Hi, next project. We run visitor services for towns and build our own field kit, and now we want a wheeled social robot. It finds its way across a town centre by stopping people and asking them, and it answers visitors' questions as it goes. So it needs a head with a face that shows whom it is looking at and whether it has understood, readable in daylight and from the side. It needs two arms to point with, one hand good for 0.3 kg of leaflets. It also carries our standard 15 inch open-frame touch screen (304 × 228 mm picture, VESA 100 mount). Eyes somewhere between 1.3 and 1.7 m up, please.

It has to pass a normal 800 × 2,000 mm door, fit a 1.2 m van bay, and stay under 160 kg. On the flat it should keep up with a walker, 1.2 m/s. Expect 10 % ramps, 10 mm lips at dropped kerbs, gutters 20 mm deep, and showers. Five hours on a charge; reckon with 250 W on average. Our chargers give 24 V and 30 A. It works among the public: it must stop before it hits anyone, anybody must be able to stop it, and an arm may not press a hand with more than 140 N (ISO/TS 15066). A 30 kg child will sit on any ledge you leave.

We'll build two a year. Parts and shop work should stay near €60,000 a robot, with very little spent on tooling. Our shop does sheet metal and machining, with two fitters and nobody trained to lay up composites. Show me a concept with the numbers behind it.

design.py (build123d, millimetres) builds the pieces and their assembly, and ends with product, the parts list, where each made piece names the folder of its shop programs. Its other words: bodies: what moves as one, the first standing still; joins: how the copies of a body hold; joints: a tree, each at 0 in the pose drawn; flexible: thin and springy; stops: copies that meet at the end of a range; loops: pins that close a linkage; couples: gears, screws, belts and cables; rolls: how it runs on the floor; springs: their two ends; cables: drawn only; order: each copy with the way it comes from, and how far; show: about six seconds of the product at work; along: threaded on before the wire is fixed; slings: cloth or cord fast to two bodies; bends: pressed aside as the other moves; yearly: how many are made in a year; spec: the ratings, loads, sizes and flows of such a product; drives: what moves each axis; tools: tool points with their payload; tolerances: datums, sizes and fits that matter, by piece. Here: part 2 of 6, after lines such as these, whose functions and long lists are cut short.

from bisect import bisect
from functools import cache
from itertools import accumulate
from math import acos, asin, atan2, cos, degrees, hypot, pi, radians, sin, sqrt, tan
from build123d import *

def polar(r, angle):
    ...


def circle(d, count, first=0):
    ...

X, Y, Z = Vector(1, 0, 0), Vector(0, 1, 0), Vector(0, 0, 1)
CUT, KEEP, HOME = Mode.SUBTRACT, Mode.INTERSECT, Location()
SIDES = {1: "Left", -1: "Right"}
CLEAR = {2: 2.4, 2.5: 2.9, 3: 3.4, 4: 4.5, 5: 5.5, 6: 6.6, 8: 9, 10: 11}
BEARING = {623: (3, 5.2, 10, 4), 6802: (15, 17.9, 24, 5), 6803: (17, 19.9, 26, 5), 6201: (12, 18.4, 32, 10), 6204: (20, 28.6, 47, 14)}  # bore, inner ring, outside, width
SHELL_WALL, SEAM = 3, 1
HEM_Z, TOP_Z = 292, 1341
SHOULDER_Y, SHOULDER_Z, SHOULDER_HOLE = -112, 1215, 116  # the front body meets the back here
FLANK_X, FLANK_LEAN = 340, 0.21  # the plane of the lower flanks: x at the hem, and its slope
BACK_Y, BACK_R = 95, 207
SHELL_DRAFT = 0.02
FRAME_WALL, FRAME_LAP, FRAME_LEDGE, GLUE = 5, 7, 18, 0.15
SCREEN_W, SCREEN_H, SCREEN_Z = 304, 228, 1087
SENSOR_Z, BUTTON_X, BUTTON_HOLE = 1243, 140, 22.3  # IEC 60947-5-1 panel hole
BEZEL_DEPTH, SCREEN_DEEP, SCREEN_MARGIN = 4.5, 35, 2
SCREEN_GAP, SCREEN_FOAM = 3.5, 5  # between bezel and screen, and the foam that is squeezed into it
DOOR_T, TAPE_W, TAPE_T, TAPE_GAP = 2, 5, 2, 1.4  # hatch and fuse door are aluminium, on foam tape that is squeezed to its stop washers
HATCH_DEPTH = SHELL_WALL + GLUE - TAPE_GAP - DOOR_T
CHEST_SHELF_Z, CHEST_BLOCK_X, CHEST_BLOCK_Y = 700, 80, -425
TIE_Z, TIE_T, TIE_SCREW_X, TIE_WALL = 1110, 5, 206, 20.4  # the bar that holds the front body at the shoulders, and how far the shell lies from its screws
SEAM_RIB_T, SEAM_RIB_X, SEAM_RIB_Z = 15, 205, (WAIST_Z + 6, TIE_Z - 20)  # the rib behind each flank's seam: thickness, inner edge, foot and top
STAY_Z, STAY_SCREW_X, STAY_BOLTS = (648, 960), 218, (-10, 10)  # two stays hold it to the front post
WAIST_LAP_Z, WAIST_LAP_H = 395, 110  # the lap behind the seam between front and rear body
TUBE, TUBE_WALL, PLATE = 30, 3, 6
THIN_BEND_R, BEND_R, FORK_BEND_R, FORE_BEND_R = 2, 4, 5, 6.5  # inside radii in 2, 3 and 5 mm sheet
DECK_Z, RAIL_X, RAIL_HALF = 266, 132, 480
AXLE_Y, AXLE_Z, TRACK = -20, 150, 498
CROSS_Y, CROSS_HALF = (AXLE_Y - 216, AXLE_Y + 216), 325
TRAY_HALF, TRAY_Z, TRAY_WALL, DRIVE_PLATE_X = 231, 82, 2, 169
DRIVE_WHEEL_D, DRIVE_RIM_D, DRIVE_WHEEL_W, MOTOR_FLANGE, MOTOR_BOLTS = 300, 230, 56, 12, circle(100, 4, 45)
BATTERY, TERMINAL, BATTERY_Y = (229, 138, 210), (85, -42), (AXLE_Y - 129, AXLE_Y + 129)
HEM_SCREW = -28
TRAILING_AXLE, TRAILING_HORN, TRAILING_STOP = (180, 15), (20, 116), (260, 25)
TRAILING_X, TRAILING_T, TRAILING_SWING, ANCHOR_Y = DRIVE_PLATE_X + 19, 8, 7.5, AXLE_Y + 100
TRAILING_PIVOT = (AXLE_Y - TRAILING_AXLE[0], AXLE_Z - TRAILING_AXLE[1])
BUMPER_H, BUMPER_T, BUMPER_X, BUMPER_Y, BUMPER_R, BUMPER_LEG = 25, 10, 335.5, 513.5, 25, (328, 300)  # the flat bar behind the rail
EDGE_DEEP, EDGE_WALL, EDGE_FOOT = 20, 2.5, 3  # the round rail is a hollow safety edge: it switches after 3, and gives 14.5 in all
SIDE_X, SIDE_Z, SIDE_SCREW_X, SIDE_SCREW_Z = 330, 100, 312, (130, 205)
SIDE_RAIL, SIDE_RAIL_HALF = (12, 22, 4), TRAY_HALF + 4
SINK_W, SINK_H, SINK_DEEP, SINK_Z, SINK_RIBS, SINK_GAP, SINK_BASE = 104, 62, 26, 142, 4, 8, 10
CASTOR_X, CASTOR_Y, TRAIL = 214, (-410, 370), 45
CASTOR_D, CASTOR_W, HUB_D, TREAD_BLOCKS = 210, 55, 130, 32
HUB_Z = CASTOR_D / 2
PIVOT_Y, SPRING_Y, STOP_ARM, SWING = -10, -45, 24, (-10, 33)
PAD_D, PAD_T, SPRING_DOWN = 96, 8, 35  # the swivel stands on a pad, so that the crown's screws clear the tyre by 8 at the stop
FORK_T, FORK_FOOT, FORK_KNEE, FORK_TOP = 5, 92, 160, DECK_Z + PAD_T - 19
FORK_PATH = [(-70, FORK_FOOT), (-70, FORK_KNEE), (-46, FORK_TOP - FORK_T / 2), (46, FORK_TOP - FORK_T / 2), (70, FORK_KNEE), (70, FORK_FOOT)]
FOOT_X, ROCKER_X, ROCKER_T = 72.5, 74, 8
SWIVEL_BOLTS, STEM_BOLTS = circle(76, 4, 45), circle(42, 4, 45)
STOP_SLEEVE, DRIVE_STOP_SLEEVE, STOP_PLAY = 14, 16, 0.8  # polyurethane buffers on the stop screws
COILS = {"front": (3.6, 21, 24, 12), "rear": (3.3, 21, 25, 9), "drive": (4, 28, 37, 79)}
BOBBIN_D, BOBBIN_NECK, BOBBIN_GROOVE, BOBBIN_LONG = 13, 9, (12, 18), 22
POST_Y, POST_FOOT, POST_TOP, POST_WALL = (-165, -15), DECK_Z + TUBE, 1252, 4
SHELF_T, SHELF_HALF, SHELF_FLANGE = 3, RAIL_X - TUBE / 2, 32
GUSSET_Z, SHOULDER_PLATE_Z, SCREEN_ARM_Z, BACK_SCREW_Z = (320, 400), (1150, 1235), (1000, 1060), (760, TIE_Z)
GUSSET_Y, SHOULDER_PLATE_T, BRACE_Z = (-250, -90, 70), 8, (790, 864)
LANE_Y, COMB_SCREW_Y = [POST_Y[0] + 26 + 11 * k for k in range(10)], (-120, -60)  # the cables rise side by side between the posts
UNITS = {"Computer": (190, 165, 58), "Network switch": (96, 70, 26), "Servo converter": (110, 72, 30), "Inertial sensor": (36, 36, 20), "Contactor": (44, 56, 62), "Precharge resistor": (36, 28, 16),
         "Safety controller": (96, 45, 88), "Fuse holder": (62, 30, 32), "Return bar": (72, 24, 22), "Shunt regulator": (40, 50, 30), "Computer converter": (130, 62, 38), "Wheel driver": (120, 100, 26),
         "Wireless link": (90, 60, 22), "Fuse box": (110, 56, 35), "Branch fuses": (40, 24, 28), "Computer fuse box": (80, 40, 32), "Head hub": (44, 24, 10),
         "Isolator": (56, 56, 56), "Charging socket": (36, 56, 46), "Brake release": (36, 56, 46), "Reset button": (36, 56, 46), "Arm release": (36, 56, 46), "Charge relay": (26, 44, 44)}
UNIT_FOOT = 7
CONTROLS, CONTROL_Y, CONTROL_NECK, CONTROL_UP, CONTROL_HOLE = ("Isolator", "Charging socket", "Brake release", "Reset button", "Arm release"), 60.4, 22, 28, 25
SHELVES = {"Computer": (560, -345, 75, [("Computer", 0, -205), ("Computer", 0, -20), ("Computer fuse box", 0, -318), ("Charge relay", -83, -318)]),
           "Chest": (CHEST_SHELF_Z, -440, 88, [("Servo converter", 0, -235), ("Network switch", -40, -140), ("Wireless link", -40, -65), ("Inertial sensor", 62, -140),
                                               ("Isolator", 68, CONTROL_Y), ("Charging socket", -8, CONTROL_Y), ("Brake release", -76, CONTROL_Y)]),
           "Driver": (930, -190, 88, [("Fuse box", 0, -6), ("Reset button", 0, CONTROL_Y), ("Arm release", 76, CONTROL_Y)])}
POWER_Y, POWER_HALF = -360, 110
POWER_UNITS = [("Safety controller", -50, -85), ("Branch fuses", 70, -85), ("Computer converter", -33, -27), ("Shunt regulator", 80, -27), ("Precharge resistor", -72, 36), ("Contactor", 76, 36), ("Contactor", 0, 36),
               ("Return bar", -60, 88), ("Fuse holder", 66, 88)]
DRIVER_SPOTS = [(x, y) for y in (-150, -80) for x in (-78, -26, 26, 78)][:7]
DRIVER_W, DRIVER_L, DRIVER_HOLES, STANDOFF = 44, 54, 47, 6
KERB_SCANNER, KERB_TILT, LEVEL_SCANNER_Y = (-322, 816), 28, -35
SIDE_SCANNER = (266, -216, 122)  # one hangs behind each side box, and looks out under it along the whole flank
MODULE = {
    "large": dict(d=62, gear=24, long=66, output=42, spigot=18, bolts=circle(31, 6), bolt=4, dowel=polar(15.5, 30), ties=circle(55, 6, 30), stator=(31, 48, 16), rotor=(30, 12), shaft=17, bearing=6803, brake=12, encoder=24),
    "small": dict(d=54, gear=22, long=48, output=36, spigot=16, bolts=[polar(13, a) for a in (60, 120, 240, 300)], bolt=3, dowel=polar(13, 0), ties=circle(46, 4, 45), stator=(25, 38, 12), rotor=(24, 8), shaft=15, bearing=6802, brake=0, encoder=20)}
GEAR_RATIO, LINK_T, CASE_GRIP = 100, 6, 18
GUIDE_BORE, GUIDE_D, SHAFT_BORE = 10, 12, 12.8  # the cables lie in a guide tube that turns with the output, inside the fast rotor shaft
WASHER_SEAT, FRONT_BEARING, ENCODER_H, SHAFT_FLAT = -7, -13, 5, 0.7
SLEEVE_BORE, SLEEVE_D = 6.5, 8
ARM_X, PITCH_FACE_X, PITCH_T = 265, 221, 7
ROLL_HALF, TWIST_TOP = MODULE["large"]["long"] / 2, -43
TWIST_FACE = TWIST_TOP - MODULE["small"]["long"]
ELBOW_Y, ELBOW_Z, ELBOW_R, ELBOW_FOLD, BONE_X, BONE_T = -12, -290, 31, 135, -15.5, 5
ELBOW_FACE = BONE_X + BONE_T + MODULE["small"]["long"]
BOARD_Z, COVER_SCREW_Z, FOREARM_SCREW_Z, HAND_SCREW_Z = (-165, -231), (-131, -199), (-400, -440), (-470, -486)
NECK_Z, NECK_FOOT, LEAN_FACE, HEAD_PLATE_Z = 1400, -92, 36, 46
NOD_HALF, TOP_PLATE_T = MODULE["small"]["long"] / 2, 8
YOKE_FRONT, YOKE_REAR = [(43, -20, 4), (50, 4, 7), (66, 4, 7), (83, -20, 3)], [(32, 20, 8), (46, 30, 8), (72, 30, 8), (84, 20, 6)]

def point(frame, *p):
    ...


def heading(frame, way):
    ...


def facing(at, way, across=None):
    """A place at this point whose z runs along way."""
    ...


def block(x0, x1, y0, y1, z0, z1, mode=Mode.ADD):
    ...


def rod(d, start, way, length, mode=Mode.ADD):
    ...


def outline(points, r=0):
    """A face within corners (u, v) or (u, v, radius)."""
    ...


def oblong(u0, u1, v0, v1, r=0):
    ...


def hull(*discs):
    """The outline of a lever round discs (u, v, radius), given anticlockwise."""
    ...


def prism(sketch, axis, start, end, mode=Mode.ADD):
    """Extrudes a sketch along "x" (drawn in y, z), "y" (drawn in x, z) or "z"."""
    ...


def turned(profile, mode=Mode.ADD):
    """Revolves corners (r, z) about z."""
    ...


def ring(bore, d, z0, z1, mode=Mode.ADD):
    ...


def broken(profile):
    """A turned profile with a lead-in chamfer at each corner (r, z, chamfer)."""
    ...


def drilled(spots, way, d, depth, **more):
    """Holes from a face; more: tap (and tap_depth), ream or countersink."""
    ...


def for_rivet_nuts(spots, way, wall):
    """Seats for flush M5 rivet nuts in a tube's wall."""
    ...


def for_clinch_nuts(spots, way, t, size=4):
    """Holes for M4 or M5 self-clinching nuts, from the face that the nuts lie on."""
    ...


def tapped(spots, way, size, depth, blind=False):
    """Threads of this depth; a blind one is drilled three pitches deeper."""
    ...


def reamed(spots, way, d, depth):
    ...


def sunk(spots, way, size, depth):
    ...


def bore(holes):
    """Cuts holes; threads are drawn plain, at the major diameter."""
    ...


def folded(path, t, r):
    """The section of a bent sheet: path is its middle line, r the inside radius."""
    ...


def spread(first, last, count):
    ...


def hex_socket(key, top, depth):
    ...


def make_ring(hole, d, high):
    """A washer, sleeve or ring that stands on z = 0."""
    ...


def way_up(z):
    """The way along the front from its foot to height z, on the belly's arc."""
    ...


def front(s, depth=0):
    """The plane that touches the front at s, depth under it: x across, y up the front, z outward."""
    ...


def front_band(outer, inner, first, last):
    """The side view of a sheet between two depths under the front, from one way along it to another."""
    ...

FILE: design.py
@cache
def make_stop_button_contacts():
    with BuildPart() as contacts:
        rod(29, (0, 0, 0), -Z, 8)
        block(-15, 15, -14, 14, -42, -8)
        rod(22, (0, 0, 0), -Z, 19, CUT)
    return contacts.part


@cache
def make_hem_block():  # bonded inside a flank, screwed down on the chassis
    with BuildPart() as part:
        prism(outline([(-40, DECK_Z - HEM_Z), (-10, DECK_Z - HEM_Z), (-10, 0), (0, 0), (-FLANK_LEAN * 40, 40), (-16, 40), (-40, -4)]), "y", -15, 15)
        rod(6, (HEM_SCREW, 0, DECK_Z - HEM_Z), Z, 14, CUT)
    return part.part


@cache
def make_waist_lap():  # drawn from the flank's outside; bonded in the rear body, it reaches behind the front body's edge
    pad, finger = -SHELL_WALL - 2 * GLUE, -SHELL_WALL - 1.3
    with BuildPart() as lap:
        prism(outline([(32, pad), (SEAM, pad), (SEAM, finger), (-15, finger - 0.3), (-20, finger - 2), (-20, finger - 4), (32, finger - 4)]), "y", -WAIST_LAP_H / 2, WAIST_LAP_H / 2)
    return lap.part


@cache
def make_chest_block():  # bonded behind the panel frame, screwed down on the chest shelf
    with BuildPart() as part:
        prism(outline([(-50, 0), (10, 0), (10, 16), (-14, 42), (-50, 42)]), "x", -15, 15)
        prism(Pos(-CHEST_BLOCK_Y, -CHEST_SHELF_Z) * front_band(-40, SHELL_WALL + FRAME_WALL + 2 * GLUE, 380, 520), "x", -20, 20, CUT)
        rod(6, (0, 0, 0), Z, 14, CUT)
    return part.part


@cache
def make_shoulder_block():  # bonded inside a flank of the front body, screwed to the tie bar
    with BuildPart() as part:
        prism(outline([(-8, 0), (TIE_WALL, 0), (TIE_WALL - 36 * SHELL_DRAFT, 36), (TIE_WALL - 6, 36), (-8, 14)]), "y", -14, 14)
        rod(6, (0, 0, 0), Z, 14, CUT)
    return part.part


@cache
def make_hatch_hook():  # drawn from the hatch's outer face, 15 under the frame's bar
    pad, finger = -HATCH_DEPTH - DOOR_T - 0.12, -SHELL_WALL - FRAME_WALL - 2 * GLUE
    with BuildPart() as hook:
        prism(outline([(-14, pad), (14, pad), (14, finger), (19, finger), (21, finger - 1), (21, finger - 3), (-14, finger - 3)]), "x", -12, 12)
    return hook.part


@cache
def make_insert(thread, long):
    with BuildPart() as insert:
        ring(thread, thread + 1, -long, 0)
    return insert.part


# ======== Chassis

def square_tube(length, wall):
    prism(oblong(-TUBE / 2, TUBE / 2, -TUBE / 2, TUBE / 2, 2), "z", 0, length)
    prism(oblong(wall - TUBE / 2, TUBE / 2 - wall, wall - TUBE / 2, TUBE / 2 - wall), "z", 0, length, CUT)


# Drawn along z, y the top; drilled on both sides, so that it serves left and right
RAIL_HOLES = [h for s in SIDES for h in for_rivet_nuts([(s * TUBE / 2, 0, RAIL_HALF - y) for y in GUSSET_Y], -X * s, TUBE_WALL)] + for_rivet_nuts([(0, TUBE / 2, RAIL_HALF - POWER_Y - y) for y in (-70, 70)], -Y, TUBE_WALL)
HEM_X = FLANK_X - SHELL_WALL * hypot(1, FLANK_LEAN) - GLUE
CROSS_HOLES = drilled([(0, TUBE / 2, CROSS_HALF + s * (HEM_X + HEM_SCREW)) for s in SIDES], -Y, 6.6, TUBE)


@cache
def make_long_tube():
    with BuildPart() as tube:
        square_tube(2 * RAIL_HALF, TUBE_WALL)
        bore(RAIL_HOLES)
    return tube.part


@cache
def make_cross_tube():
    with BuildPart() as tube:
        square_tube(2 * CROSS_HALF, TUBE_WALL)
        bore(CROSS_HOLES)
    return tube.part


BUMPER_SCREW_Y = (-42, 42)
CASTOR_PLATE_HOLES = drilled([(x, LEVEL_SCANNER_Y, 0) for x in (-20, 20)], -Z, 3.4, PLATE)
PAD_HOLES = tapped([(*p, PAD_T) for p in SWIVEL_BOLTS], -Z, 6, PAD_T)


@cache
def make_castor_plate():
    with BuildPart() as plate:
        prism(oblong(-BUMPER_X - 9, BUMPER_X + 9, -60, 60, 6), "z", -PLATE, 0)
        prism(oblong(-95, 95, -5, 40, 15), "z", -PLATE, 0, CUT)
        for s in SIDES:
            rod(62, (s * CASTOR_X, 0, 0), -Z, PLATE, CUT)
            prism(Pos(s * (HEM_X + HEM_SCREW - 2), 0) * hull((-2, 0, 3), (2, 0, 3)), "z", -PLATE, 0, CUT)
            bore(drilled([(s * BUMPER_X, y, 0) for y in BUMPER_SCREW_Y], -Z, 6, PLATE))
        bore(CASTOR_PLATE_HOLES)
    return plate.part


@cache
def make_swivel_pad():
    with BuildPart() as pad:
        ring(56.3, PAD_D, 0, PAD_T)
        bore(PAD_HOLES)
    return pad.part


def stop_slot(stop, swing, d):
    """The slot in which a buffer of this diameter swings about the origin, between these angles."""
    r, angle = hypot(*stop), degrees(atan2(stop[1], stop[0]))
    ends = [a + s * degrees(STOP_PLAY / 2 / r) for a, s in zip(sorted(swing), (1, -1))]
    with BuildSketch() as slot:
        SlotArc(Edge.make_three_point_arc(*(polar(r, angle + a) for a in spread(*ends, 2))), d + STOP_PLAY)
    return slot.sketch


DRIVE_PIVOT, DRIVE_ANCHOR = (-TRAILING_AXLE[0], -TRAILING_AXLE[1]), (ANCHOR_Y - AXLE_Y, TRAILING_HORN[1] - TRAILING_AXLE[1])
DRIVE_PLATE_HOLES = tapped([(DRIVE_PIVOT[0] + u, DRIVE_PIVOT[1] + v, PLATE) for u, v in SWIVEL_BOLTS] + [(*DRIVE_ANCHOR, PLATE)], -Z, 6, PLATE)


@cache
def make_drive_plate():  # drawn about the axle
    low, high, hump = TRAY_Z + TRAY_WALL - AXLE_Z, DECK_Z - TUBE - AXLE_Z, DRIVE_ANCHOR[1] + 12
    with BuildPart() as plate:
        prism(outline([(4 - TRAY_HALF, low), (TRAY_HALF - 4, low), (TRAY_HALF - 0.5, low + 3.5), (TRAY_HALF - 0.5, high), (150, high, 10), (DRIVE_ANCHOR[0] + 15, hump, 10), (-50, hump, 10), (-100, high, 10),
                       (0.5 - TRAY_HALF, high), (0.5 - TRAY_HALF, low + 3.5)]), "z", 0, PLATE)
        prism(oblong(115, 200, low + 30, high - 35, 20), "z", 0, PLATE, CUT)
        prism(outline([(-47, low), (45, low), (45, 70, 40), (-47, 70, 40)]), "z", 0, PLATE, CUT)  # the motor rides in this
        prism(Pos(DRIVE_PIVOT) * stop_slot(TRAILING_STOP, (-TRAILING_SWING, TRAILING_SWING), DRIVE_STOP_SLEEVE), "z", 0, PLATE, CUT)
        rod(56.3, (*DRIVE_PIVOT, 0), Z, PLATE, CUT)
        bore(DRIVE_PLATE_HOLES)
    return plate.part


TRAILING_HOLES = (tapped([(TRAILING_AXLE[0] + u, TRAILING_AXLE[1] + v, 0) for u, v in MOTOR_BOLTS] + [(*TRAILING_HORN, 0)], Z, 6, TRAILING_T) + tapped([(*TRAILING_STOP, 0)], Z, 8, TRAILING_T)
                  + drilled([(*p, 0) for p in STEM_BOLTS], Z, CLEAR[6], TRAILING_T))


@cache
def make_trailing_arm():  # drawn about its pivot
    with BuildPart() as arm:
        prism(hull((0, 0, 32), (*TRAILING_AXLE, 60), (*TRAILING_STOP, 14), (*TRAILING_AXLE, 60)), "z", 0, TRAILING_T)
        prism(hull((0, 0, 30), (*TRAILING_HORN, 11)), "z", 0, TRAILING_T)
        rod(82.6, (*TRAILING_AXLE, 0), Z, TRAILING_T, CUT)
        bore(TRAILING_HOLES)
    return arm.part


TRAY_PATH = [(y * (TRAY_HALF + TRAY_WALL / 2), z) for y, z in ((-1, DECK_Z - 6), (-1, TRAY_Z + TRAY_WALL / 2), (1, TRAY_Z + TRAY_WALL / 2), (1, DECK_Z - 6))]
WHEEL_DRIVER_Z, SINK_PITCH = 180, (SINK_W + SINK_GAP) / SINK_RIBS
SINK_SCREWS = [(s * 1.5 * SINK_PITCH, SINK_Z - 20) for s in SIDES]
TRAY_NUTS = for_clinch_nuts([(s * (UNITS["Wheel driver"][0] / 2 + UNIT_FOOT), -TRAY_HALF - TRAY_WALL, WHEEL_DRIVER_Z) for s in SIDES], Y, TRAY_WALL)
HANGER_SCREWS = [(x, SIDE_SCANNER[2] + 30) for x in (-14, 14)]
TRAY_HOLES = TRAY_NUTS + drilled([(x, -TRAY_HALF, z) for x, z in SINK_SCREWS + [(s * SIDE_SCANNER[0] + x, z) for s in SIDES for x, z in HANGER_SCREWS]], -Y, CLEAR[4], TRAY_WALL)


@cache
def make_battery_tray():
    wall = TRAY_HALF + TRAY_WALL
    with BuildPart() as tray:
        prism(folded(TRAY_PATH, TRAY_WALL, THIN_BEND_R), "x", 3 - SIDE_X, SIDE_X - 3)
        for s in SIDES:
            prism(outline([(s * (DRIVE_PLATE_X + PLATE + 6), 0), (s * (DRIVE_PLATE_X + PLATE + 6), SIDE_Z + 2, 3), (s * 400, SIDE_Z + 2), (s * 400, 0)]), "y", -300, 300, CUT)
            bore(drilled([(s * SIDE_SCREW_X, -wall, z) for z in SIDE_SCREW_Z], Y, 6, 2 * wall))
            rod(12, (s * 100, 0, TRAY_Z), Z, TRAY_WALL, CUT)  # drains
        bore(TRAY_HOLES)
    return tray.part


BATTERY_TOP = TRAY_Z + TRAY_WALL + BATTERY[2] + 2  # with its squeezed pad


@cache
def make_battery():
    wide, deep, high = BATTERY
    with BuildPart() as battery:
        prism(oblong(-wide / 2, wide / 2, -deep / 2, deep / 2, 6), "z", 0, high)
        for s in SIDES:
            rod(16, (s * TERMINAL[0], TERMINAL[1], high), Z, 6)
        prism(outline([(-100, high), (-96, high), (-65, high + 10), (65, high + 10), (96, high), (100, high), (66, high + 12), (-66, high + 12)]), "y", -16, 6)  # carrying strap
    return battery.part


@cache
def make_battery_frame():  # welded on the tray round a battery's foot
    wide, deep = BATTERY[0] / 2 + 0.4, BATTERY[1] / 2 + 0.4
    with BuildPart() as frame:
        prism(oblong(-wide - 10, wide + 10, -deep - 10, deep + 10, 12), "z", 0, PLATE)
        prism(oblong(-wide, wide, -deep, deep, 5), "z", 0, PLATE, CUT)
    return frame.part


@cache
def make_battery_bar():  # presses the battery on the tray
    with BuildPart() as bar:
        prism(oblong(-RAIL_X - 13, RAIL_X + 13, -15, 15, 4), "z", 0, 3)
        bore(drilled([(s * RAIL_X, 0, 0) for s in SIDES], Z, CLEAR[5], 3))
    return bar.part


@cache
def make_battery_pad():
    with BuildPart() as pad:
        block(-100, 100, -15, 15, -2.4, 0)
    return pad.part


BATTERY_BAR_Y = (BATTERY_Y[0] + 30, BATTERY_Y[1] + 30)
RAIL_HOLES += for_rivet_nuts([(0, TUBE / 2, RAIL_HALF - y) for y in BATTERY_BAR_Y], -Y, TUBE_WALL)
WHEEL_SEAT = TRACK / 2 - TRAILING_X - TRAILING_T - DRIVE_WHEEL_W / 2
RELEASE_LEVER = (0, 40, -138)


@cache
def make_wheel_motor():
    with BuildPart() as motor:
        turned(broken([(12.6, 18), (25, 18, 0.5), (25, MOTOR_FLANGE), (58, MOTOR_FLANGE, 1), (58, 0), (41, 0), (41, -58), (40, -58), (40, -122), (35, -122), (35, -152, 3), (0, -152), (0, -40), (12.6, -40)]))
        block(-6, 6, 30, RELEASE_LEVER[1], RELEASE_LEVER[2] - 5, RELEASE_LEVER[2] + 5)
        bore(drilled([(*p, 0) for p in MOTOR_BOLTS], Z, CLEAR[6], MOTOR_FLANGE))
    return motor.part


SHAFT_END_HOLE = tapped([(0, 0, WHEEL_SEAT + 39)], -Z, 8, 20)


@cache
def make_wheel_shaft():
    with BuildPart() as shaft:
        turned(broken([(0, -39.9), (12.5, -39.9), (12.5, WHEEL_SEAT), (10, WHEEL_SEAT), (10, WHEEL_SEAT + 39, 1), (0, WHEEL_SEAT + 39)]))
        block(0, 12.5, -3, 3, WHEEL_SEAT + 3, WHEEL_SEAT + 35)  # key 6 x 6, DIN 6885
        bore(SHAFT_END_HOLE)
    return shaft.part


@cache
def make_drive_wheel():
    r, wide = DRIVE_RIM_D / 2, DRIVE_WHEEL_W
    with BuildPart() as wheel:
        turned([(10, 0), (24, 0), (28, 14), (104, 20), (108, 0), (r, 0), (r, wide), (108, wide), (104, 30), (28, 30), (24, 40), (10, 40)])
        block(0, 12.8, -3, 3, 0, 40, CUT)
        bore(drilled([(*p, 0) for p in circle(134, 5)], Z, 48, wide))
    return wheel.part


@cache
def make_drive_tyre():
    with BuildPart() as tyre:
        turned([(DRIVE_RIM_D / 2, 0), (DRIVE_WHEEL_D / 2, 0, 10), (DRIVE_WHEEL_D / 2, DRIVE_WHEEL_W, 10), (DRIVE_RIM_D / 2, DRIVE_WHEEL_W)])
    return tyre.part


def bumper_holes(end):
    return tapped([(s * BUMPER_X, abs(CASTOR_Y[end]) + y - BUMPER_Y, -BUMPER_H / 2) for s in SIDES for y in BUMPER_SCREW_Y], Z, 5, 15, True)


def bumper_path(end):
    return [(-BUMPER_X, -BUMPER_LEG[end]), (-BUMPER_X, 0), (BUMPER_X, 0), (BUMPER_X, -BUMPER_LEG[end])]


@cache
def make_bumper(end):  # drawn about the middle of its front
    with BuildPart() as bow:
        prism(folded(bumper_path(end), BUMPER_T, BUMPER_R), "z", -BUMPER_H / 2, BUMPER_H / 2)
        bore(bumper_holes(end))
    return bow.part


@cache
def make_safety_edge(end):  # drawn like its bumper; its chamber is closed by end caps with a vent
    x, y = BUMPER_X + BUMPER_T / 2, BUMPER_T / 2
    with BuildPart() as edge:
        for foot, wall, mode in ((0.05, 0, Mode.ADD), (EDGE_FOOT, EDGE_WALL, CUT)):
            leg, r = BUMPER_LEG[end] - wall, BUMPER_H / 2 - wall
            with BuildLine() as path:
                FilletPolyline((-x, -leg), (-x, y), (x, y), (x, -leg), radius=BUMPER_R + BUMPER_T)
            with BuildSketch(Plane((-x, -leg, 0), x_dir=-X, z_dir=Y)):
                with BuildLine():
                    back = Polyline((EDGE_DEEP - BUMPER_H / 2, r), (foot, r), (foot, -r), (EDGE_DEEP - BUMPER_H / 2, -r))
                    ThreePointArc(back @ 1, (EDGE_DEEP - wall, 0), back @ 0)
                make_face()
            sweep(path=path.line, mode=mode)
        bore(drilled([(s * (x + EDGE_DEEP / 2), -BUMPER_LEG[end], -6) for s in SIDES], Y, 2, EDGE_FOOT))
    return edge.part


SIDE_PATH = [(x, y * (TRAY_HALF - 1)) for x, y in ((298, -1), (SIDE_X - 1, -1), (SIDE_X - 1, 1), (298, 1))]
SIDE_HOLES = [h for s in SIDES for h in drilled([(SIDE_SCREW_X, s * TRAY_HALF, z) for z in SIDE_SCREW_Z], -Y * s, 6.4, 2)]


@cache
def make_side_box():
    with BuildPart() as box:
        prism(folded(SIDE_PATH, 2, THIN_BEND_R), "z", SIDE_Z, HEM_Z - 0.5)
        for s in SIDES:
            block(280, 340, s * (TRAY_HALF - 7), s * 240, DECK_Z - TUBE - 2, 320, CUT)
            block(280, 340, s * (TRAY_HALF - 7), s * 240, 0, SIDE_Z + 4, CUT)
        bore(SIDE_HOLES)
    return box.part


@cache
def make_clinch_nut(thread, shank, d):
    with BuildPart() as nut:
        turned([(thread / 2, -0.9), (shank / 2, -0.9), (shank / 2, 0), (d / 2, 0), (d / 2, 2), (thread / 2, 2)])
    return nut.part


RIVET_THREAD = tapped([(0, 0, -5.5)], -Z, 5, 6)


@cache
def make_rivet_nut():  # as set, without the bulge behind the wall
    with BuildPart() as nut:
        turned([(2.5, -11.5), (3.52, -11.5), (3.52, -1), (4.47, -0.05), (2.8, -0.05), (2.8, -5.5), (2.5, -5.5)])
    return nut.part


@cache
def make_side_rail():
    with BuildPart() as rail:
        with BuildSketch():
            RectangleRounded(*SIDE_RAIL)
        extrude(amount=SIDE_RAIL_HALF, both=True)
    return rail.part


SINK_HOLES = tapped([(x, z - SINK_Z, 0) for x, z in SINK_SCREWS], Z, 4, 10, True)


@cache
def make_heat_sink():
    with BuildPart() as sink:
        block(-SINK_W / 2, SINK_W / 2, -SINK_H / 2, SINK_H / 2, 0, SINK_DEEP)
        for k in range(1, SINK_RIBS):
            block(k * SINK_PITCH - SINK_W / 2 - SINK_GAP, k * SINK_PITCH - SINK_W / 2, -SINK_H, SINK_H, SINK_BASE, SINK_DEEP, CUT)
        bore(SINK_HOLES)
    return sink.part


# ======== Castors

SWIVEL_HOUSING = broken([(20.5, 14), (23.49, 14), (23.49, 0, 0.5), (28, 0, 0.5), (28, 8), (46, 8, 0.5), (46, 18, 0.5), (29, 18), (29, 36, 0.5), (23.49, 36, 0.5), (23.49, 22), (20.5, 22)])
SWIVEL_HOLES = drilled([(*p, 18) for p in SWIVEL_BOLTS], -Z, CLEAR[6], 10)
SWIVEL_STEM = broken([(0, 0), (28, 0, 0.5), (28, 8, 0.5), (13, 8), (13, 11), (9.99, 11), (9.99, 46.5, 0.5), (8, 46.5), (8, 72, 1.5), (0, 72)])
STEM_HOLES = tapped([(*p, 0) for p in STEM_BOLTS], Z, 6, 8)
CASTOR_HUB = broken([(13, -6), (15.99, -6), (15.99, -16, 0.5), (56, -16), (56, -25, 0.5), (HUB_D / 2, -25, 1), (HUB_D / 2, 25, 1), (56, 25, 0.5), (56, 16), (15.99, 16, 0.5), (15.99, 6), (13, 6)])
AXLE_HALF = ROCKER_X + ROCKER_T + 18
CASTOR_AXLE = broken([(0, -AXLE_HALF), (6, -AXLE_HALF, 1.2), (6, AXLE_HALF, 1.2), (0, AXLE_HALF)])
AXLE_SPACER = broken([(6.1, 0), (8.5, 0, 0.3), (8.5, ROCKER_X - 16, 0.3), (6.1, ROCKER_X - 16)])
BEARING_SPACER = broken([(6.1, 0), (8.5, 0, 0.3), (8.5, 12, 0.3), (6.1, 12)])
SWIVEL_SPACER = broken([(10.25, 0), (13, 0, 0.3), (13, 8, 0.3), (10.25, 8)])
SPRING_BOBBIN = broken([(3.1, 0), (BOBBIN_D / 2, 0, 0.5), (BOBBIN_D / 2, BOBBIN_GROOVE[0]), *((BOBBIN_NECK / 2, z) for z in BOBBIN_GROOVE), (BOBBIN_D / 2, BOBBIN_GROOVE[1]), (BOBBIN_D / 2, BOBBIN_LONG, 0.5), (3.1, BOBBIN_LONG)])
LEG_OUT = (Vector(FORK_PATH[3][0], 0, FORK_PATH[3][1]) - Vector(FORK_PATH[4][0], 0, FORK_PATH[4][1])).normalized().cross(-Y)
SPRING_TOP = Vector(FORK_PATH[3][0], SPRING_Y, FORK_PATH[3][1]) + LEG_OUT.cross(-Y) * SPRING_DOWN + LEG_OUT * FORK_T / 2
SPRING_FOOT = Vector(ROCKER_X + ROCKER_T, SPRING_Y, HUB_Z)
# Where each spring's loops lie in their bobbins' grooves; the trailing arm's bobbin stands on its head
GROOVE = sum(BOBBIN_GROOVE) / 2
CASTOR_SPRING_ENDS = (SPRING_FOOT + X * (GROOVE - 0.5), SPRING_TOP + LEG_OUT * GROOVE)
HORN_SEAT = Vector(TRAILING_X + TRAILING_T, TRAILING_PIVOT[0] + TRAILING_HORN[0], TRAILING_PIVOT[1] + TRAILING_HORN[1])
ANCHOR_SEAT = Vector(DRIVE_PLATE_X + PLATE, ANCHOR_Y, HORN_SEAT.Z)
SPRING_ENDS = {"front": CASTOR_SPRING_ENDS, "rear": CASTOR_SPRING_ENDS, "drive": (HORN_SEAT + X * (BOBBIN_LONG - GROOVE), ANCHOR_SEAT + X * GROOVE)}


def spring_hook(kind):
    """From a bobbin's axis to the middle of the loop's wire."""
    return (BOBBIN_NECK + COILS[kind][0]) / 2 + 0.2


def spring_length(kind):
    return round((SPRING_ENDS[kind][1] - SPRING_ENDS[kind][0]).length + 2 * spring_hook(kind), 1)


def on_side(p, side):
    return Vector(side * p.X, p.Y, p.Z)


FORK_HOLES = [h for s in SIDES for h in reamed([(s * FOOT_X, PIVOT_Y + y, HUB_Z) for y in (0, STOP_ARM)], -X * s, 8, FORK_T) + drilled([on_side(SPRING_TOP, s)], -on_side(LEG_OUT, s), 6.2, FORK_T)] + drilled([(*p, FORK_TOP) for p in STEM_BOLTS], -Z, CLEAR[6], FORK_T)
ROCKER_HOLES = reamed([(0, 0, 0)], Z, 13, ROCKER_T) + reamed([(TRAIL - PIVOT_Y, 0, 0)], Z, 12.03, ROCKER_T) + tapped([(SPRING_Y - PIVOT_Y, 0, 0)], Z, 6, ROCKER_T)


@cache
def make_turned(name):
    with BuildPart() as part:
        turned(TURNED[name][0])
        if TURNED[name][1]:
            bore(TURNED[name][1])
    return part.part


@cache
def make_castor_fork():
    with BuildPart() as fork:
        prism(folded(FORK_PATH, FORK_T, FORK_BEND_R), "y", -60, 32)
        prism(outline([(-30, FORK_FOOT, 10), (26, FORK_FOOT, 8), (26, 150), (32, 200), (32, 260), (-58, 260), (-58, 210), (-30, 150)]), "x", -80, 80, KEEP)
        bore(FORK_HOLES)
    return fork.part


@cache
def make_spring(kind):
    (wire, d, *_), long = COILS[kind], spring_length(kind)
    loop = (d - wire) / 2
    with BuildPart() as spring:
        ring(d - 2 * wire, d, 2 * loop - 1, long - 2 * loop + 1)
        with Locations(*(Pos(Z * z) * Rot(90, 0, 0) for z in (loop, long - loop))):
            Torus(loop, wire / 2)
        rod(wire - 0.4, (loop, 0, loop), Z, long - 2 * loop)
        block(-d, d, -d, d, 0, long, KEEP)
    return spring.part


@cache
def make_rocker():  # drawn about its pivot
    with BuildPart() as rocker:
        prism(hull((SPRING_Y - PIVOT_Y, 0, 10), (20, -12, 16), (TRAIL - PIVOT_Y, 0, 14), (22, 3, 16)), "z", 0, ROCKER_T)
        prism(stop_slot((STOP_ARM, 0), [-a for a in SWING], STOP_SLEEVE), "z", 0, ROCKER_T, CUT)
        bore(ROCKER_HOLES)
    return rocker.part


@cache
def make_disc_spring():  # DIN 2093 B20. Shim 0.5, flange 1, rocker 8, washer 1.5 and disc 1.35 lie on a shoulder of 12: squeezed by 0.35 it presses with 600 N, and the friction, about 30 N at the wheel, damps the body's pitching
    with BuildPart() as disc:
        turned([(10, 0), (10, 0.8), (5.1, 1.35), (5.1, 0.55)])
    return disc.part


@cache
def make_rocker_bush():
    with BuildPart() as bush:
        turned([(5.02, 0), (9, 0), (9, 1), (6.52, 1), (6.52, 9), (5.02, 9)])
    return bush.part


@cache
def make_shoulder_screw(d, long, thread, tail, head, high):
    with BuildPart() as screw:
        turned([(0, -tail), (thread / 2, -tail), (thread / 2, 0), (d / 2 - 0.01, 0), (d / 2 - 0.01, long), (head / 2, long), (head / 2, long + high), (0, long + high)])
        hex_socket(max(d / 2, 1.5), long + high, 0.7 * high)
    return screw.part


@cache
def make_castor_tyre():
    r, half = CASTOR_D / 2, CASTOR_W / 2
    with BuildPart() as tyre:
        turned([(HUB_D / 2, -25), (r - 22, -half), (r, 1 - half, 5), (r, half - 1, 5), (r - 22, half), (HUB_D / 2, 25)])
        for s in SIDES:
            with PolarLocations(r, TREAD_BLOCKS, 90 / TREAD_BLOCKS * s):
                with Locations((0, 0, s * (half / 2 + 2))):
                    Box(10, 6, half + 1, mode=CUT)
    return tyre.part


# ======== Torso frame and what it carries

SHELF_SCREW_Z = [z - 18 for z, *_ in SHELVES.values()]
STAY_BOLT_Z = [z + dz for z in STAY_Z for dz in STAY_BOLTS]
POST_NUTS = for_rivet_nuts([(TUBE / 2, 0, z - POST_FOOT) for z in GUSSET_Z + SHOULDER_PLATE_Z], -X, POST_WALL)
POST_HOLES = POST_NUTS + drilled([(TUBE / 2, 0, z - POST_FOOT) for z in (*SHELF_SCREW_Z, *SCREEN_ARM_Z, *STAY_BOLT_Z)], -X, CLEAR[5], TUBE) + drilled([(0, TUBE / 2, z - POST_FOOT) for z in BRACE_Z + BACK_SCREW_Z], -Y, CLEAR[5], TUBE)
SPACER_D, SPACER_LENGTH = 18, BACK_Y - SHELL_WALL - GLUE - POST_Y[1] - TUBE / 2
SPACER_HOLES = tapped([(0, 0, SPACER_LENGTH)], -Z, 5, 12, True) + tapped([(0, 0, 0)], Z, 5, 12, True)
TURNED = {"swivel_housing": (SWIVEL_HOUSING, SWIVEL_HOLES), "swivel_stem": (SWIVEL_STEM, STEM_HOLES), "castor_hub": (CASTOR_HUB, []), "castor_axle": (CASTOR_AXLE, []), "axle_spacer": (AXLE_SPACER, []),
          "bearing_spacer": (BEARING_SPACER, []), "swivel_spacer": (SWIVEL_SPACER, []), "spring_bobbin": (SPRING_BOBBIN, [])}


@cache
def make_back_spacer():
    with BuildPart() as spacer:
        rod(SPACER_D, (0, 0, 0), Z, SPACER_LENGTH)
        bore(SPACER_HOLES)
    return spacer.part


@cache
def make_post():
    with BuildPart() as post:
        square_tube(POST_TOP - POST_FOOT, POST_WALL)
        bore(POST_HOLES)
    return post.part


GUSSET_SPOTS = [(y, DECK_Z + TUBE / 2) for y in GUSSET_Y] + [(y, z) for y in POST_Y for z in GUSSET_Z]


@cache
def make_gusset():
    with BuildPart() as gusset:
        prism(outline([(GUSSET_Y[0] - 15, DECK_Z + 5), (GUSSET_Y[2] + 15, DECK_Z + 5), (GUSSET_Y[2] + 15, DECK_Z + TUBE), (POST_Y[1] + 12, 415), (POST_Y[0] - 12, 415), (GUSSET_Y[0] - 15, DECK_Z + TUBE)], 5), "z", 0, 3)
        prism(oblong(POST_Y[0] + 30, POST_Y[1] - 30, 315, 390, 15), "z", 0, 3, CUT)
        bore(drilled([(*p, 0) for p in GUSSET_SPOTS], Z, CLEAR[5], 3))
    return gusset.part


@cache
def make_cross_brace():  # keeps the posts from racking sideways
    with BuildPart() as brace:
        prism(oblong(-RAIL_X - TUBE / 2, RAIL_X + TUBE / 2, BRACE_Z[0] - 10, BRACE_Z[1] + 10, 5), "z", 0, SHELF_T)
        bore(drilled([(s * RAIL_X, z, 0) for s in SIDES for z in BRACE_Z], Z, CLEAR[5], SHELF_T))
    return brace.part


@cache
def make_tie_bar():
    with BuildPart() as bar:
        prism(oblong(-TIE_SCREW_X - 12, TIE_SCREW_X + 12, TIE_Z - 12, TIE_Z + 12, 4), "z", 0, TIE_T)
        bore([h for x, d in ((RAIL_X, CLEAR[5]), (TIE_SCREW_X, CLEAR[6])) for h in drilled([(s * x, TIE_Z, 0) for s in SIDES], Z, d, TIE_T)])
    return bar.part


STAY_X, STAY_Y = RAIL_X + (TUBE + SHELF_T) / 2, SHOULDER_Y + (SEAM_RIB_T + SHELF_T) / 2
STAY_PATH = [(STAY_X, POST_Y[0] - 12), (STAY_X, STAY_Y), (STAY_SCREW_X + 10, STAY_Y)]
STAY_HOLES = drilled([(RAIL_X + TUBE / 2, POST_Y[0], z) for z in STAY_BOLTS], X, CLEAR[5], SHELF_T) + drilled([(STAY_SCREW_X, STAY_Y - SHELF_T / 2, 0)], Y, CLEAR[6], SHELF_T)


@cache
def make_flank_stay():
    with BuildPart() as stay:
        prism(folded(STAY_PATH, SHELF_T, BEND_R), "z", -19, 19)
        bore(STAY_HOLES)
    return stay.part


@cache
def make_cable_comb():  # each cable lies in a slot and is tied to a finger; the ties are left out
    middle, reach = sum(POST_Y) / 2, RAIL_X - SHELF_HALF
    with BuildPart() as comb:
        block(0, reach + 8, POST_Y[0] + 16 - middle, POST_Y[1] - 16 - middle, -6, 6)
        for y in LANE_Y:
            prism(hull((reach, y - middle, 4.2), (reach + 12, y - middle, 4.2)), "z", -6, 6, CUT)
        bore(drilled([(0, y - middle, 0) for y in COMB_SCREW_Y], X, 2.3, 8.5))
    return comb.part


def feet(unit, x=0, y=0, z=0):
    return [(x + s * (UNITS[unit][0] / 2 + UNIT_FOOT), y, z) for s in SIDES]

@cache
def make_unit(name):  # a bought unit as its case and feet, without its terminals
    wide, deep, high = UNITS[name]
    with BuildPart() as unit:
        prism(oblong(-wide / 2, wide / 2, -deep / 2, deep / 2, 3), "z", 0, high)
        prism(oblong(-wide / 2 - 2 * UNIT_FOOT, wide / 2 + 2 * UNIT_FOOT, -min(deep / 2 - 3, 25), min(deep / 2 - 3, 25), 2), "z", 0, 2)
        bore(drilled(feet(name), Z, 4.5, 2))
        if name == "Computer":
            with GridLocations(14, 0, 12, 1), Locations((0, 0, high)):
                Box(7, deep, 16, mode=CUT)
        if name in CONTROLS:
            out = BACK_Y - CONTROL_Y + 5
            rod(CONTROL_NECK, (0, 0, CONTROL_UP), Y, out)
            if name == "Isolator":
                block(-3, 3, out, out + 16, CONTROL_UP - 10, CONTROL_UP + 10)
            if name == "Brake release":  # a lock cylinder: its key is the handle
                rod(17, (0, out, CONTROL_UP), Y, 2)
                block(-1.2, 1.2, out - 12, out + 2, CONTROL_UP - 4, CONTROL_UP + 4, CUT)
    return unit.part


SHELF_PATH = [(x * (SHELF_HALF - SHELF_T / 2), z) for x, z in ((-1, -SHELF_FLANGE), (-1, -SHELF_T / 2), (1, -SHELF_T / 2), (1, -SHELF_FLANGE))]
KERB_FEET = [(s * 20, KERB_SCANNER[0] - 52, 0) for s in SIDES]
DRIVER_FEET = [(x, y + s * DRIVER_HOLES / 2, 0) for x, y in DRIVER_SPOTS for s in SIDES]


def shelf_nuts(name):
    spots = [p for unit, x, y in SHELVES[name][3] for p in feet(unit, x, y)] + (KERB_FEET if name == "Chest" else [])
    return for_clinch_nuts([(x, y, -SHELF_T) for x, y, _ in spots], Z, SHELF_T)


SHELF_NUTS = [h for s in SIDES for h in for_clinch_nuts([(s * (SHELF_HALF - SHELF_T), y, -18) for y in POST_Y], X * s, SHELF_T, 5)]
COMB_HOLES = [h for s in SIDES for h in drilled([(s * SHELF_HALF, y, -18) for y in COMB_SCREW_Y], -X * s, CLEAR[3], SHELF_T)]


def shelf_holes(name):
    holes = shelf_nuts(name) + SHELF_NUTS + (COMB_HOLES if name != "Computer" else [])
    return holes + (tapped(DRIVER_FEET, -Z, 3, SHELF_T) if name == "Driver" else [])


@cache
def make_shelf(name):
    _, first, last, _ = SHELVES[name]
    with BuildPart() as shelf:
        prism(folded(SHELF_PATH, SHELF_T, BEND_R), "y", first, last)
        if name == "Chest":
            bore(drilled([(s * CHEST_BLOCK_X, CHEST_BLOCK_Y, 0) for s in SIDES], -Z, 7, SHELF_T))
        bore(shelf_holes(name))
    return shelf.part


POWER_HOLES = for_clinch_nuts([p for unit, x, y in POWER_UNITS for p in feet(unit, x, y)], Z, SHELF_T)
POWER_SCREWS = [(s * RAIL_X, y, SHELF_T) for s in SIDES for y in (-70, 70)]


@cache
def make_power_plate():
    with BuildPart() as plate:
        prism(oblong(-RAIL_X - 14, RAIL_X + 14, -POWER_HALF, POWER_HALF, 8), "z", 0, SHELF_T)
        bore(POWER_HOLES + drilled(POWER_SCREWS, -Z, CLEAR[5], SHELF_T))
    return plate.part


SCANNER_HOLES = tapped([(x, 0, 0) for x in (-20, 20)], Z, 3, 8)


@cache
def make_scanner():
    with BuildPart() as scanner:
        prism(oblong(-26, 26, -26, 26, 6), "z", 0, 24)
        turned([(0, 24), (23, 24), (21, 44), (19, 48), (0, 48)])
        bore(SCANNER_HOLES)
    return scanner.part


KERB_PLANE = Plane((0, *KERB_SCANNER), x_dir=X, z_dir=(0, -sin(radians(KERB_TILT)), cos(radians(KERB_TILT))))
KERB_EDGES = [tuple(KERB_PLANE.from_local_coords((0, y, -1.5)))[1:] for y in (-32, 28)]
KERB_PATH = [(KERB_SCANNER[0] - 64, CHEST_SHELF_Z + 1.5), (KERB_EDGES[0][0], CHEST_SHELF_Z + 1.5), *KERB_EDGES]
KERB_HOLES = drilled([(x, y, CHEST_SHELF_Z + 3) for x, y, _ in KERB_FEET], -Z, CLEAR[4], 3) + drilled([KERB_PLANE.from_local_coords((x, 0, 0)) for x in (-20, 20)], -KERB_PLANE.z_dir, CLEAR[3], 3)


@cache
def make_scanner_bracket():
    with BuildPart() as bracket:
        prism(folded(KERB_PATH, 3, BEND_R), "x", -30, 30)
        bore(KERB_HOLES)
    return bracket.part


HANGER_Y, HANGER_Z = AXLE_Y - TRAY_HALF + SHELF_T / 2, SIDE_SCANNER[2] + SHELF_T / 2
HANGER_PATH = [(HANGER_Y, HANGER_Z + 40), (HANGER_Y, HANGER_Z), (SIDE_SCANNER[1] + 26, HANGER_Z)]
HANGER_NUTS = for_clinch_nuts([(x, HANGER_Y + SHELF_T / 2, z) for x, z in HANGER_SCREWS], -Y, SHELF_T)
HANGER_HOLES = HANGER_NUTS + drilled([(x, *SIDE_SCANNER[1:]) for x in (-20, 20)], Z, CLEAR[3], SHELF_T)


@cache
def make_scanner_hanger():  # on the battery tray's front wall
    with BuildPart() as hanger:
        prism(folded(HANGER_PATH, SHELF_T, BEND_R), "x", -28, 28)
        bore(HANGER_HOLES)
    return hanger.part


VESA = [(x, y) for x in (-50, 50) for y in (-50, 50)]  # VESA 100, M4
SCREEN_HOLES = tapped([(*p, 0) for p in VESA], Z, 4, 8)
SCREEN_BACK = front(way_up(SCREEN_Z), BEZEL_DEPTH + 6 + SCREEN_GAP + SCREEN_DEEP)
SCREEN_ARM_SPOTS = [tuple(SCREEN_BACK.to_local_coords(Vector(0, POST_Y[0], z)))[1:] for z in SCREEN_ARM_Z]
SCREEN_PATH = [(x * (SHELF_HALF - SHELF_T / 2), z) for x, z in ((-1, -170), (-1, -SHELF_T / 2), (1, -SHELF_T / 2), (1, -170))]
SCREEN_NUTS = [h for s in SIDES for h in for_clinch_nuts([(s * (SHELF_HALF - SHELF_T), *p) for p in SCREEN_ARM_SPOTS], X * s, SHELF_T, 5)]


@cache
def make_screen():
    with BuildPart() as screen:
        prism(oblong(-161, 161, -124, 124, 3), "z", SCREEN_DEEP - 14, SCREEN_DEEP)
        prism(oblong(-130, 130, -95, 95, 8), "z", 0, SCREEN_DEEP - 14)
        block(0.5 - SCREEN_W / 2, SCREEN_W / 2 - 0.5, 0.5 - SCREEN_H / 2, SCREEN_H / 2 - 0.5, SCREEN_DEEP, SCREEN_DEEP + 0.4)
        bore(SCREEN_HOLES)
    return screen.part


@cache
def make_screen_bracket():
    (y0, z0), (y1, z1) = SCREEN_ARM_SPOTS
    with BuildPart() as bracket:
        prism(folded(SCREEN_PATH, SHELF_T, BEND_R), "y", -65, 65)
        prism(outline([(-65, 1), (-65, -20), (y0 - 14, z0 - 10, 10), (y1 + 8, z1 - 20, 10), (65, z1 + 10, 10), (65, 1)]), "x", -130, 130, KEEP)
        bore(SCREEN_NUTS + drilled([(*p, 0) for p in VESA], -Z, CLEAR[4], SHELF_T))
        prism(oblong(-32, 32, -32, 32, 10), "z", -SHELF_T, 0, CUT)
    return bracket.part


CAMERA_X, CAMERA_Y = -25, -184.5
CAMERA_BACK = Plane((0, CAMERA_Y, SENSOR_Z), x_dir=X, z_dir=-Y)  # it looks level through the sloping windows
CAMERA_HOLES = tapped([(x, 0, 0) for x in (-18, 18)], Z, 3, 7)
CAMERA_HANGERS = [(CAMERA_X + x, -172) for x in (-52, 52)]


@cache
def make_depth_camera():
    with BuildPart() as camera:
        prism(oblong(-80, 80, -14, 14, 6), "z", 0, 35)
        for x in (-37, 14, 37):
            rod(14, (x, 0, 35), Z, 1)
        bore(CAMERA_HOLES)
    return camera.part


@cache
def make_camera_bracket():
    spots = [(CAMERA_X + x, CAMERA_Y, SENSOR_Z) for x in (-18, 18)]
    with BuildPart() as bracket:
        block(CAMERA_X - 58, CAMERA_X + 58, CAMERA_Y, CAMERA_Y + 19, SENSOR_Z - 7, POST_TOP)
        block(CAMERA_X - 44, CAMERA_X + 44, CAMERA_Y + 6, CAMERA_Y + 19, SENSOR_Z - 7, POST_TOP - 4, CUT)
        bore(drilled(spots, Y, CLEAR[3], 6) + drilled([(*p, POST_TOP) for p in CAMERA_HANGERS], -Z, 2.3, 10))
    return bracket.part


@cache
def make_driver_board():
    with BuildPart() as board:
        prism(oblong(-DRIVER_W / 2, DRIVER_W / 2, -DRIVER_L / 2, DRIVER_L / 2, 2), "z", 0, 1.6)
        bore(drilled([(0, s * DRIVER_HOLES / 2, 0) for s in SIDES], Z, 3.2, 1.6))
    return board.part


# ======== Joint modules

def levels(size):
    """Where the stator begins and ends, and where the housing's middle wall ends."""
    m = MODULE[size]
    top = -m["gear"] - 1
    return top, top - m["stator"][2], top - m["stator"][2] - 7


def encoder_back(size):
    return levels(size)[2] - MODULE[size]["brake"] - ENCODER_H


def bearing_seat(size):
    """The radius in which a rotor bearing's outer ring slides."""
    return BEARING[MODULE[size]["bearing"]][2] / 2 + 0.005


def journal(size):
    """The radius on which its inner ring is pressed, k5."""
    return MODULE[size]["shaft"] / 2 + 0.003


def housing_profile(size):
    m, (_, floor, wall) = MODULE[size], levels(size)
    r, seat, face = m["stator"][1] / 2, bearing_seat(size), -m["gear"]
    return broken([(seat - 1, floor - 6), (seat, floor - 6), (seat, floor, 0.3), (r, floor), (r, face + 1.5, 0.3), (r + 1.48, face + 1.5, 0.3), (r + 1.48, face), (m["d"] / 2, face, 0.4), (m["d"] / 2, -m["long"], 0.4), (r, -m["long"], 0.3), (r, wall), (seat - 1, wall)])


def shaft_profile(size, allowance=0):
    m, (_, floor, _) = MODULE[size], levels(size)
    r, collar, way, first, last = journal(size) + allowance, m["shaft"] / 2 + 1, SHAFT_BORE / 2, FRONT_BEARING + 5, encoder_back(size) + 2.7
    return broken([(way, first, 0.3), (r, first, 0.3), (r, 1 - m["gear"]), (collar, 1 - m["gear"]), (collar, floor - 1), (r, floor - 1), (r, last, 0.3), (way, last, 0.3)])


def guide_profile(size):
    r, way, last = GUIDE_D / 2 + 0.015, GUIDE_BORE / 2, 0.5 - MODULE[size]["long"]
    return broken([(way, 3, 0.4), (r, 3, 0.2), (r, -6), (r + 1, -6), (r + 1, -7.5), (r, -7.5), (r, last, 0.2), (way, last, 0.4)])


def lead_way(size):
    return MODULE[size]["stator"][1] / 2 - 2.7


def set_screw_holes(size):
    """They hold the fixed parts of brake and encoder."""
    m = MODULE[size]
    heights = [encoder_back(size) + ENCODER_H / 2] + [levels(size)[2] - m["brake"] / 2] * bool(m["brake"])
    return tapped([(-m["d"] / 2, 0, z) for z in heights], X, 3, (m["d"] - m["stator"][1]) / 2 + 0.2)


for size, m in MODULE.items():
    TURNED[f"{size}_housing"] = (housing_profile(size), tapped([(*p, -m["long"]) for p in m["ties"]], Z, 3, 9, True) + tapped([(*p, -m["gear"]) for p in m["ties"]], -Z, 3, 9, True)
                                 + drilled([(lead_way(size), 0, levels(size)[1])], -Z, 4.8, 7) + set_screw_holes(size))
    TURNED[f"{size}_rotor_shaft"] = (shaft_profile(size), [])
    TURNED[f"{size}_guide_tube"] = (guide_profile(size), [])

FLAT_X, FLAT_END, BRAKE_HUB_H = MODULE["large"]["shaft"] / 2 - SHAFT_FLAT, levels("large")[2] - 0.3, MODULE["large"]["brake"] - 0.6


@cache
def make_large_rotor_shaft():
    with BuildPart() as shaft:
        turned(shaft_profile("large"))
        block(FLAT_X, 20, -10, 10, -100, FLAT_END, CUT)  # for the brake's hub
    return shaft.part


@cache
def make_brake_hub():
    with BuildPart() as hub:
        rod(26, (0, 0, 0), Z, BRAKE_HUB_H)
        prism(Face(Wire.make_circle(journal("large") + 0.02)) & oblong(-20, FLAT_X + 0.02, -20, 20), "z", 0, 20, CUT)
    return hub.part


@cache
def make_wave_washer(size):  # it clings in its seat, preloads both rotor bearings, and is drawn 0.3 higher than its gap
    d, t, high = 2 * bearing_seat(size) + 0.04, 0.25, WASHER_SEAT - FRONT_BEARING - 5 + 0.3
    crests = [(k * (d - 1.5) / 4, (high - t) * (k % 2)) for k in range(-3, 4)]
    with BuildPart() as washer:
        with BuildSketch(Plane.XZ):
            with BuildLine():
                under, over = (Spline([(u, v + dv) for u, v in crests], tangents=[(1, 0)] * len(crests)) for dv in (0, t))
                for end in (0, 1):
                    Line(under @ end, over @ end)
            make_face()
        extrude(amount=d, both=True)
        ring(d - 3, d, -1, 3, KEEP)
    return washer.part


def output_holes(size):
    return tapped([(*p, 0) for p in MODULE[size]["bolts"]], -Z, MODULE[size]["bolt"], 6.5)


@cache
def make_gear_case(size):  # circular spline with the crossed roller bearing's outer ring and lip seal
    m = MODULE[size]
    inner, recess = m["output"] / 2 + 0.05, m["stator"][1] / 2 + 1.5
    with BuildPart() as case:
        turned(broken([(inner, -1), (m["d"] / 2, -1, 0.5), (m["d"] / 2, -m["gear"], 0.4), (recess, -m["gear"]), (recess, 1.8 - m["gear"]), (inner, 1.8 - m["gear"])]))
        bore(drilled([(*p, 0) for p in m["ties"]], -Z, CLEAR[3], m["gear"]) + drilled([(*p, 0) for p in m["ties"]], -Z, 6, m["gear"] - CASE_GRIP))
    return case.part


@cache
def make_gear_output(size):  # flexspline with the output flange, its pilot and its diamond pin
    m = MODULE[size]
    r, seat, pilot = m["output"] / 2, bearing_seat(size), m["spigot"] / 2 - 0.01
    with BuildPart() as flange:
        turned(broken([(GUIDE_D / 2, 3), (pilot, 3, 0.4), (pilot, 0), (r, 0), (r, 2 - m["gear"]), (r - 0.6, 2 - m["gear"]), (r - 0.6, -12), (seat, -12, 0.3), (seat, WASHER_SEAT), (seat - 2, WASHER_SEAT), (seat - 2, -6), (GUIDE_D / 2, -6, 0.3)]))
        prism(Pos(m["dowel"]) * Rot(0, 0, degrees(atan2(*m["dowel"][::-1]))) * oblong(-0.8, 0.8, -1.23, 1.23, 0.7), "z", 0, 3)
        bore(output_holes(size))
    return flange.part


@cache
def make_wave_generator(size):  # its hub reaches the front bearing's inner ring
    m = MODULE[size]
    with BuildPart() as wave:
        ring(m["shaft"] - 0.02, m["output"] - 1.4, 0, 7)
        ring(m["shaft"] - 0.02, BEARING[m["bearing"]][1], 7, m["gear"] - 1 + FRONT_BEARING)
    return wave.part


def make_stator(size):
    return make_ring(MODULE[size]["stator"][0], MODULE[size]["stator"][1] - 0.04, MODULE[size]["stator"][2])


def make_rotor(size):
    return make_ring(MODULE[size]["shaft"] + 2.04, *MODULE[size]["rotor"])


@cache
def make_seated_ring(size, hole, high):
    """The fixed part of a brake or an encoder, with a notch for the leads."""
    d = MODULE[size]["stator"][1] - 0.04
    with BuildPart() as part:
        ring(hole, d, 0, high)
        block(lead_way(size) - 3.5, d, -3, 3, 0, high, CUT)
    return part.part


def on_output(size, face, thick):
    """The holes of a link that lies on a module's output; face is that of the module."""
    m, top = MODULE[size], lambda p: point(face, *p, thick)
    way = heading(face, -Z)
    return sunk([top(p) for p in m["bolts"]], way, m["bolt"], thick) + reamed([top((0, 0))], way, m["spigot"], thick) + reamed([top(m["dowel"])], way, 2.5, thick)


def on_housing(size, face, thick):
    """The holes of a link that lies on a module's back."""
    m = MODULE[size]
    back = lambda p: point(face, *p, -m["long"] - thick)
    return sunk([back(p) for p in m["ties"]], heading(face, Z), 3, thick) + drilled([back((0, 0))], heading(face, Z), 14, thick) + drilled([back((lead_way(size), 0))], heading(face, Z), SLEEVE_D, thick)


# ======== Arms

def tongue(half, high):
    """A leg that ends round about its joint's axis."""
    with BuildSketch() as sketch:
        add(oblong(-half, half, 0, high))
        with Locations((0, high)):
            Circle(half)
    return sketch.sketch


# Each angle: outline of its foot, thickness, half width and straight height of its leg, where the leg stands, the leg's thickness, and its holes
ROLL_OFFSET = ARM_X - PITCH_FACE_X
ROLL_ON_BRACKET, TWIST_ON_LINK = facing((ROLL_HALF, 0, ROLL_OFFSET), X, Y), facing((-TWIST_FACE, 0, ROLL_HALF + LINK_T), X, Y)
CAP_SCREW_Y = 16
PITCH_BRACKET_HOLES = on_output("large", HOME, PITCH_T) + on_output("large", ROLL_ON_BRACKET, PITCH_T) + [h for s in SIDES for h in tapped([(x, s * 24, 3.5) for x in (-CAP_SCREW_Y, CAP_SCREW_Y)], -Y * s, 3, 5, True)]
ROLL_ON_LINK, NOD_ON_YOKE = Pos(Z * (LINK_T + 2 * ROLL_HALF)), Pos(Z * (LINK_T + 2 * NOD_HALF))
ROLL_LINK_HOLES = on_housing("large", ROLL_ON_LINK, LINK_T)[:-1] + on_housing("small", TWIST_ON_LINK, LINK_T)
# The cables' ways through two of the links: the face that each is cut from, its width, and the centres of its ends
CABLE_SLOTS = {"roll_link": (-Z, 9, [(0, 0, 0), (-TWIST_TOP - LINK_T - 5, 0, 0)]), "pitch_bracket": (X, 7, [(ROLL_HALF + PITCH_T, s * 7, PITCH_T + 3.6) for s in SIDES])}
FLANGE_SCREWS = [(y, z) for y in (-14, 14) for z in (15, 28)]
TWIST_FLANGE_HOLES = on_output("small", HOME, LINK_T) + tapped([(-BONE_X + LINK_T, y, z) for y, z in FLANGE_SCREWS], -X, 4, LINK_T)
PAN_ON_YOKE, LEAN_ON_LINK = facing((-NECK_FOOT, 0, NOD_HALF + LINK_T), -X, Y), facing((LEAN_FACE, 0, NOD_HALF + LINK_T), -X, Y)
PAN_YOKE_HOLES = on_housing("small", NOD_ON_YOKE, LINK_T) + on_output("small", PAN_ON_YOKE, LINK_T)
NOD_ON_LINK = facing((0, 0, LINK_T), -Z, X)
NOD_LINK_HOLES = on_output("small", NOD_ON_LINK, LINK_T) + on_output("small", LEAN_ON_LINK, LINK_T)


def eye_foot(r, half, end, front=(), rear=()):
    with BuildSketch() as sketch:
        Circle(r)
        add(outline([(0, -half), *front, (end, -half), (end, half), *rear[::-1], (0, half)]))
        if r > half:
            fillet([v for v in sketch.vertices() if abs(hypot(v.X, v.Y) - r) < 0.01 and 1 < v.X < r - 1], 8)
    return sketch.sketch


ANGLES = {
    "pitch_bracket": (lambda: outline([(-25, -24, 6), (ROLL_HALF + PITCH_T, -24), (ROLL_HALF + PITCH_T, 24), (-25, 24, 6)]), PITCH_T, 24, ROLL_OFFSET, ROLL_HALF, PITCH_T, PITCH_BRACKET_HOLES),
    "roll_link": (lambda: eye_foot(31.5, 27, -TWIST_TOP), LINK_T, 27, ROLL_HALF + LINK_T, -TWIST_TOP - LINK_T, LINK_T, ROLL_LINK_HOLES),
    "twist_flange": (lambda: eye_foot(20, 20, LINK_T - BONE_X), LINK_T, 20, 34, -BONE_X, LINK_T, TWIST_FLANGE_HOLES),
    "pan_yoke": (lambda: eye_foot(28, 20, -NECK_FOOT, YOKE_FRONT, YOKE_REAR), LINK_T, 20, NOD_HALF + LINK_T, -NECK_FOOT - LINK_T, LINK_T, PAN_YOKE_HOLES),
    "nod_link": (lambda: eye_foot(20, 20, LEAN_FACE), LINK_T, 20, NOD_HALF + LINK_T, LEAN_FACE - LINK_T, LINK_T, NOD_LINK_HOLES)}


@cache
def make_angle(name):
    foot, t, half, high, x, leg_t, holes = ANGLES[name]
    with BuildPart() as angle:
        prism(foot(), "z", 0, t)
        prism(oblong(-half, half, 0, high) if name == "twist_flange" else tongue(half, high), "x", x, x + leg_t)
        bore(holes)
        if name in CABLE_SLOTS:
            out, wide, ends = CABLE_SLOTS[name]
            face = Plane(ends[0], x_dir=Vector(ends[1]) - Vector(ends[0]), z_dir=out)
            extrude(face * hull((0, 0, wide / 2), (face.to_local_coords(Vector(ends[1])).X, 0, wide / 2)), amount=t, dir=-out, mode=CUT)
    return angle.part


# The bones are drawn as they lie in the left arm
ELBOW, ELBOW_BACK = (facing((ELBOW_FACE, ELBOW_Y, ELBOW_Z), X, across) for across in (Y, Y + Z))
ELBOW_LEAD = 33  # where the cables pass the bone
ELBOW_SLOT = [point(ELBOW_BACK, r, 0, 0)[1:] for r in (lead_way("small"), ELBOW_LEAD)]
UPPER_BONE_HOLES = (on_housing("small", ELBOW_BACK, BONE_T)[:-1] + tapped([(BONE_X + BONE_T, 0, z + s * DRIVER_HOLES / 2) for z in BOARD_Z for s in SIDES], -X, 3, BONE_T)
                    + drilled([(BONE_X + BONE_T, 0, z) for z in COVER_SCREW_Z], -X, CLEAR[3], BONE_T) + drilled([(BONE_X + BONE_T, y, TWIST_FACE - z) for y, z in FLANGE_SCREWS], -X, CLEAR[4], BONE_T))
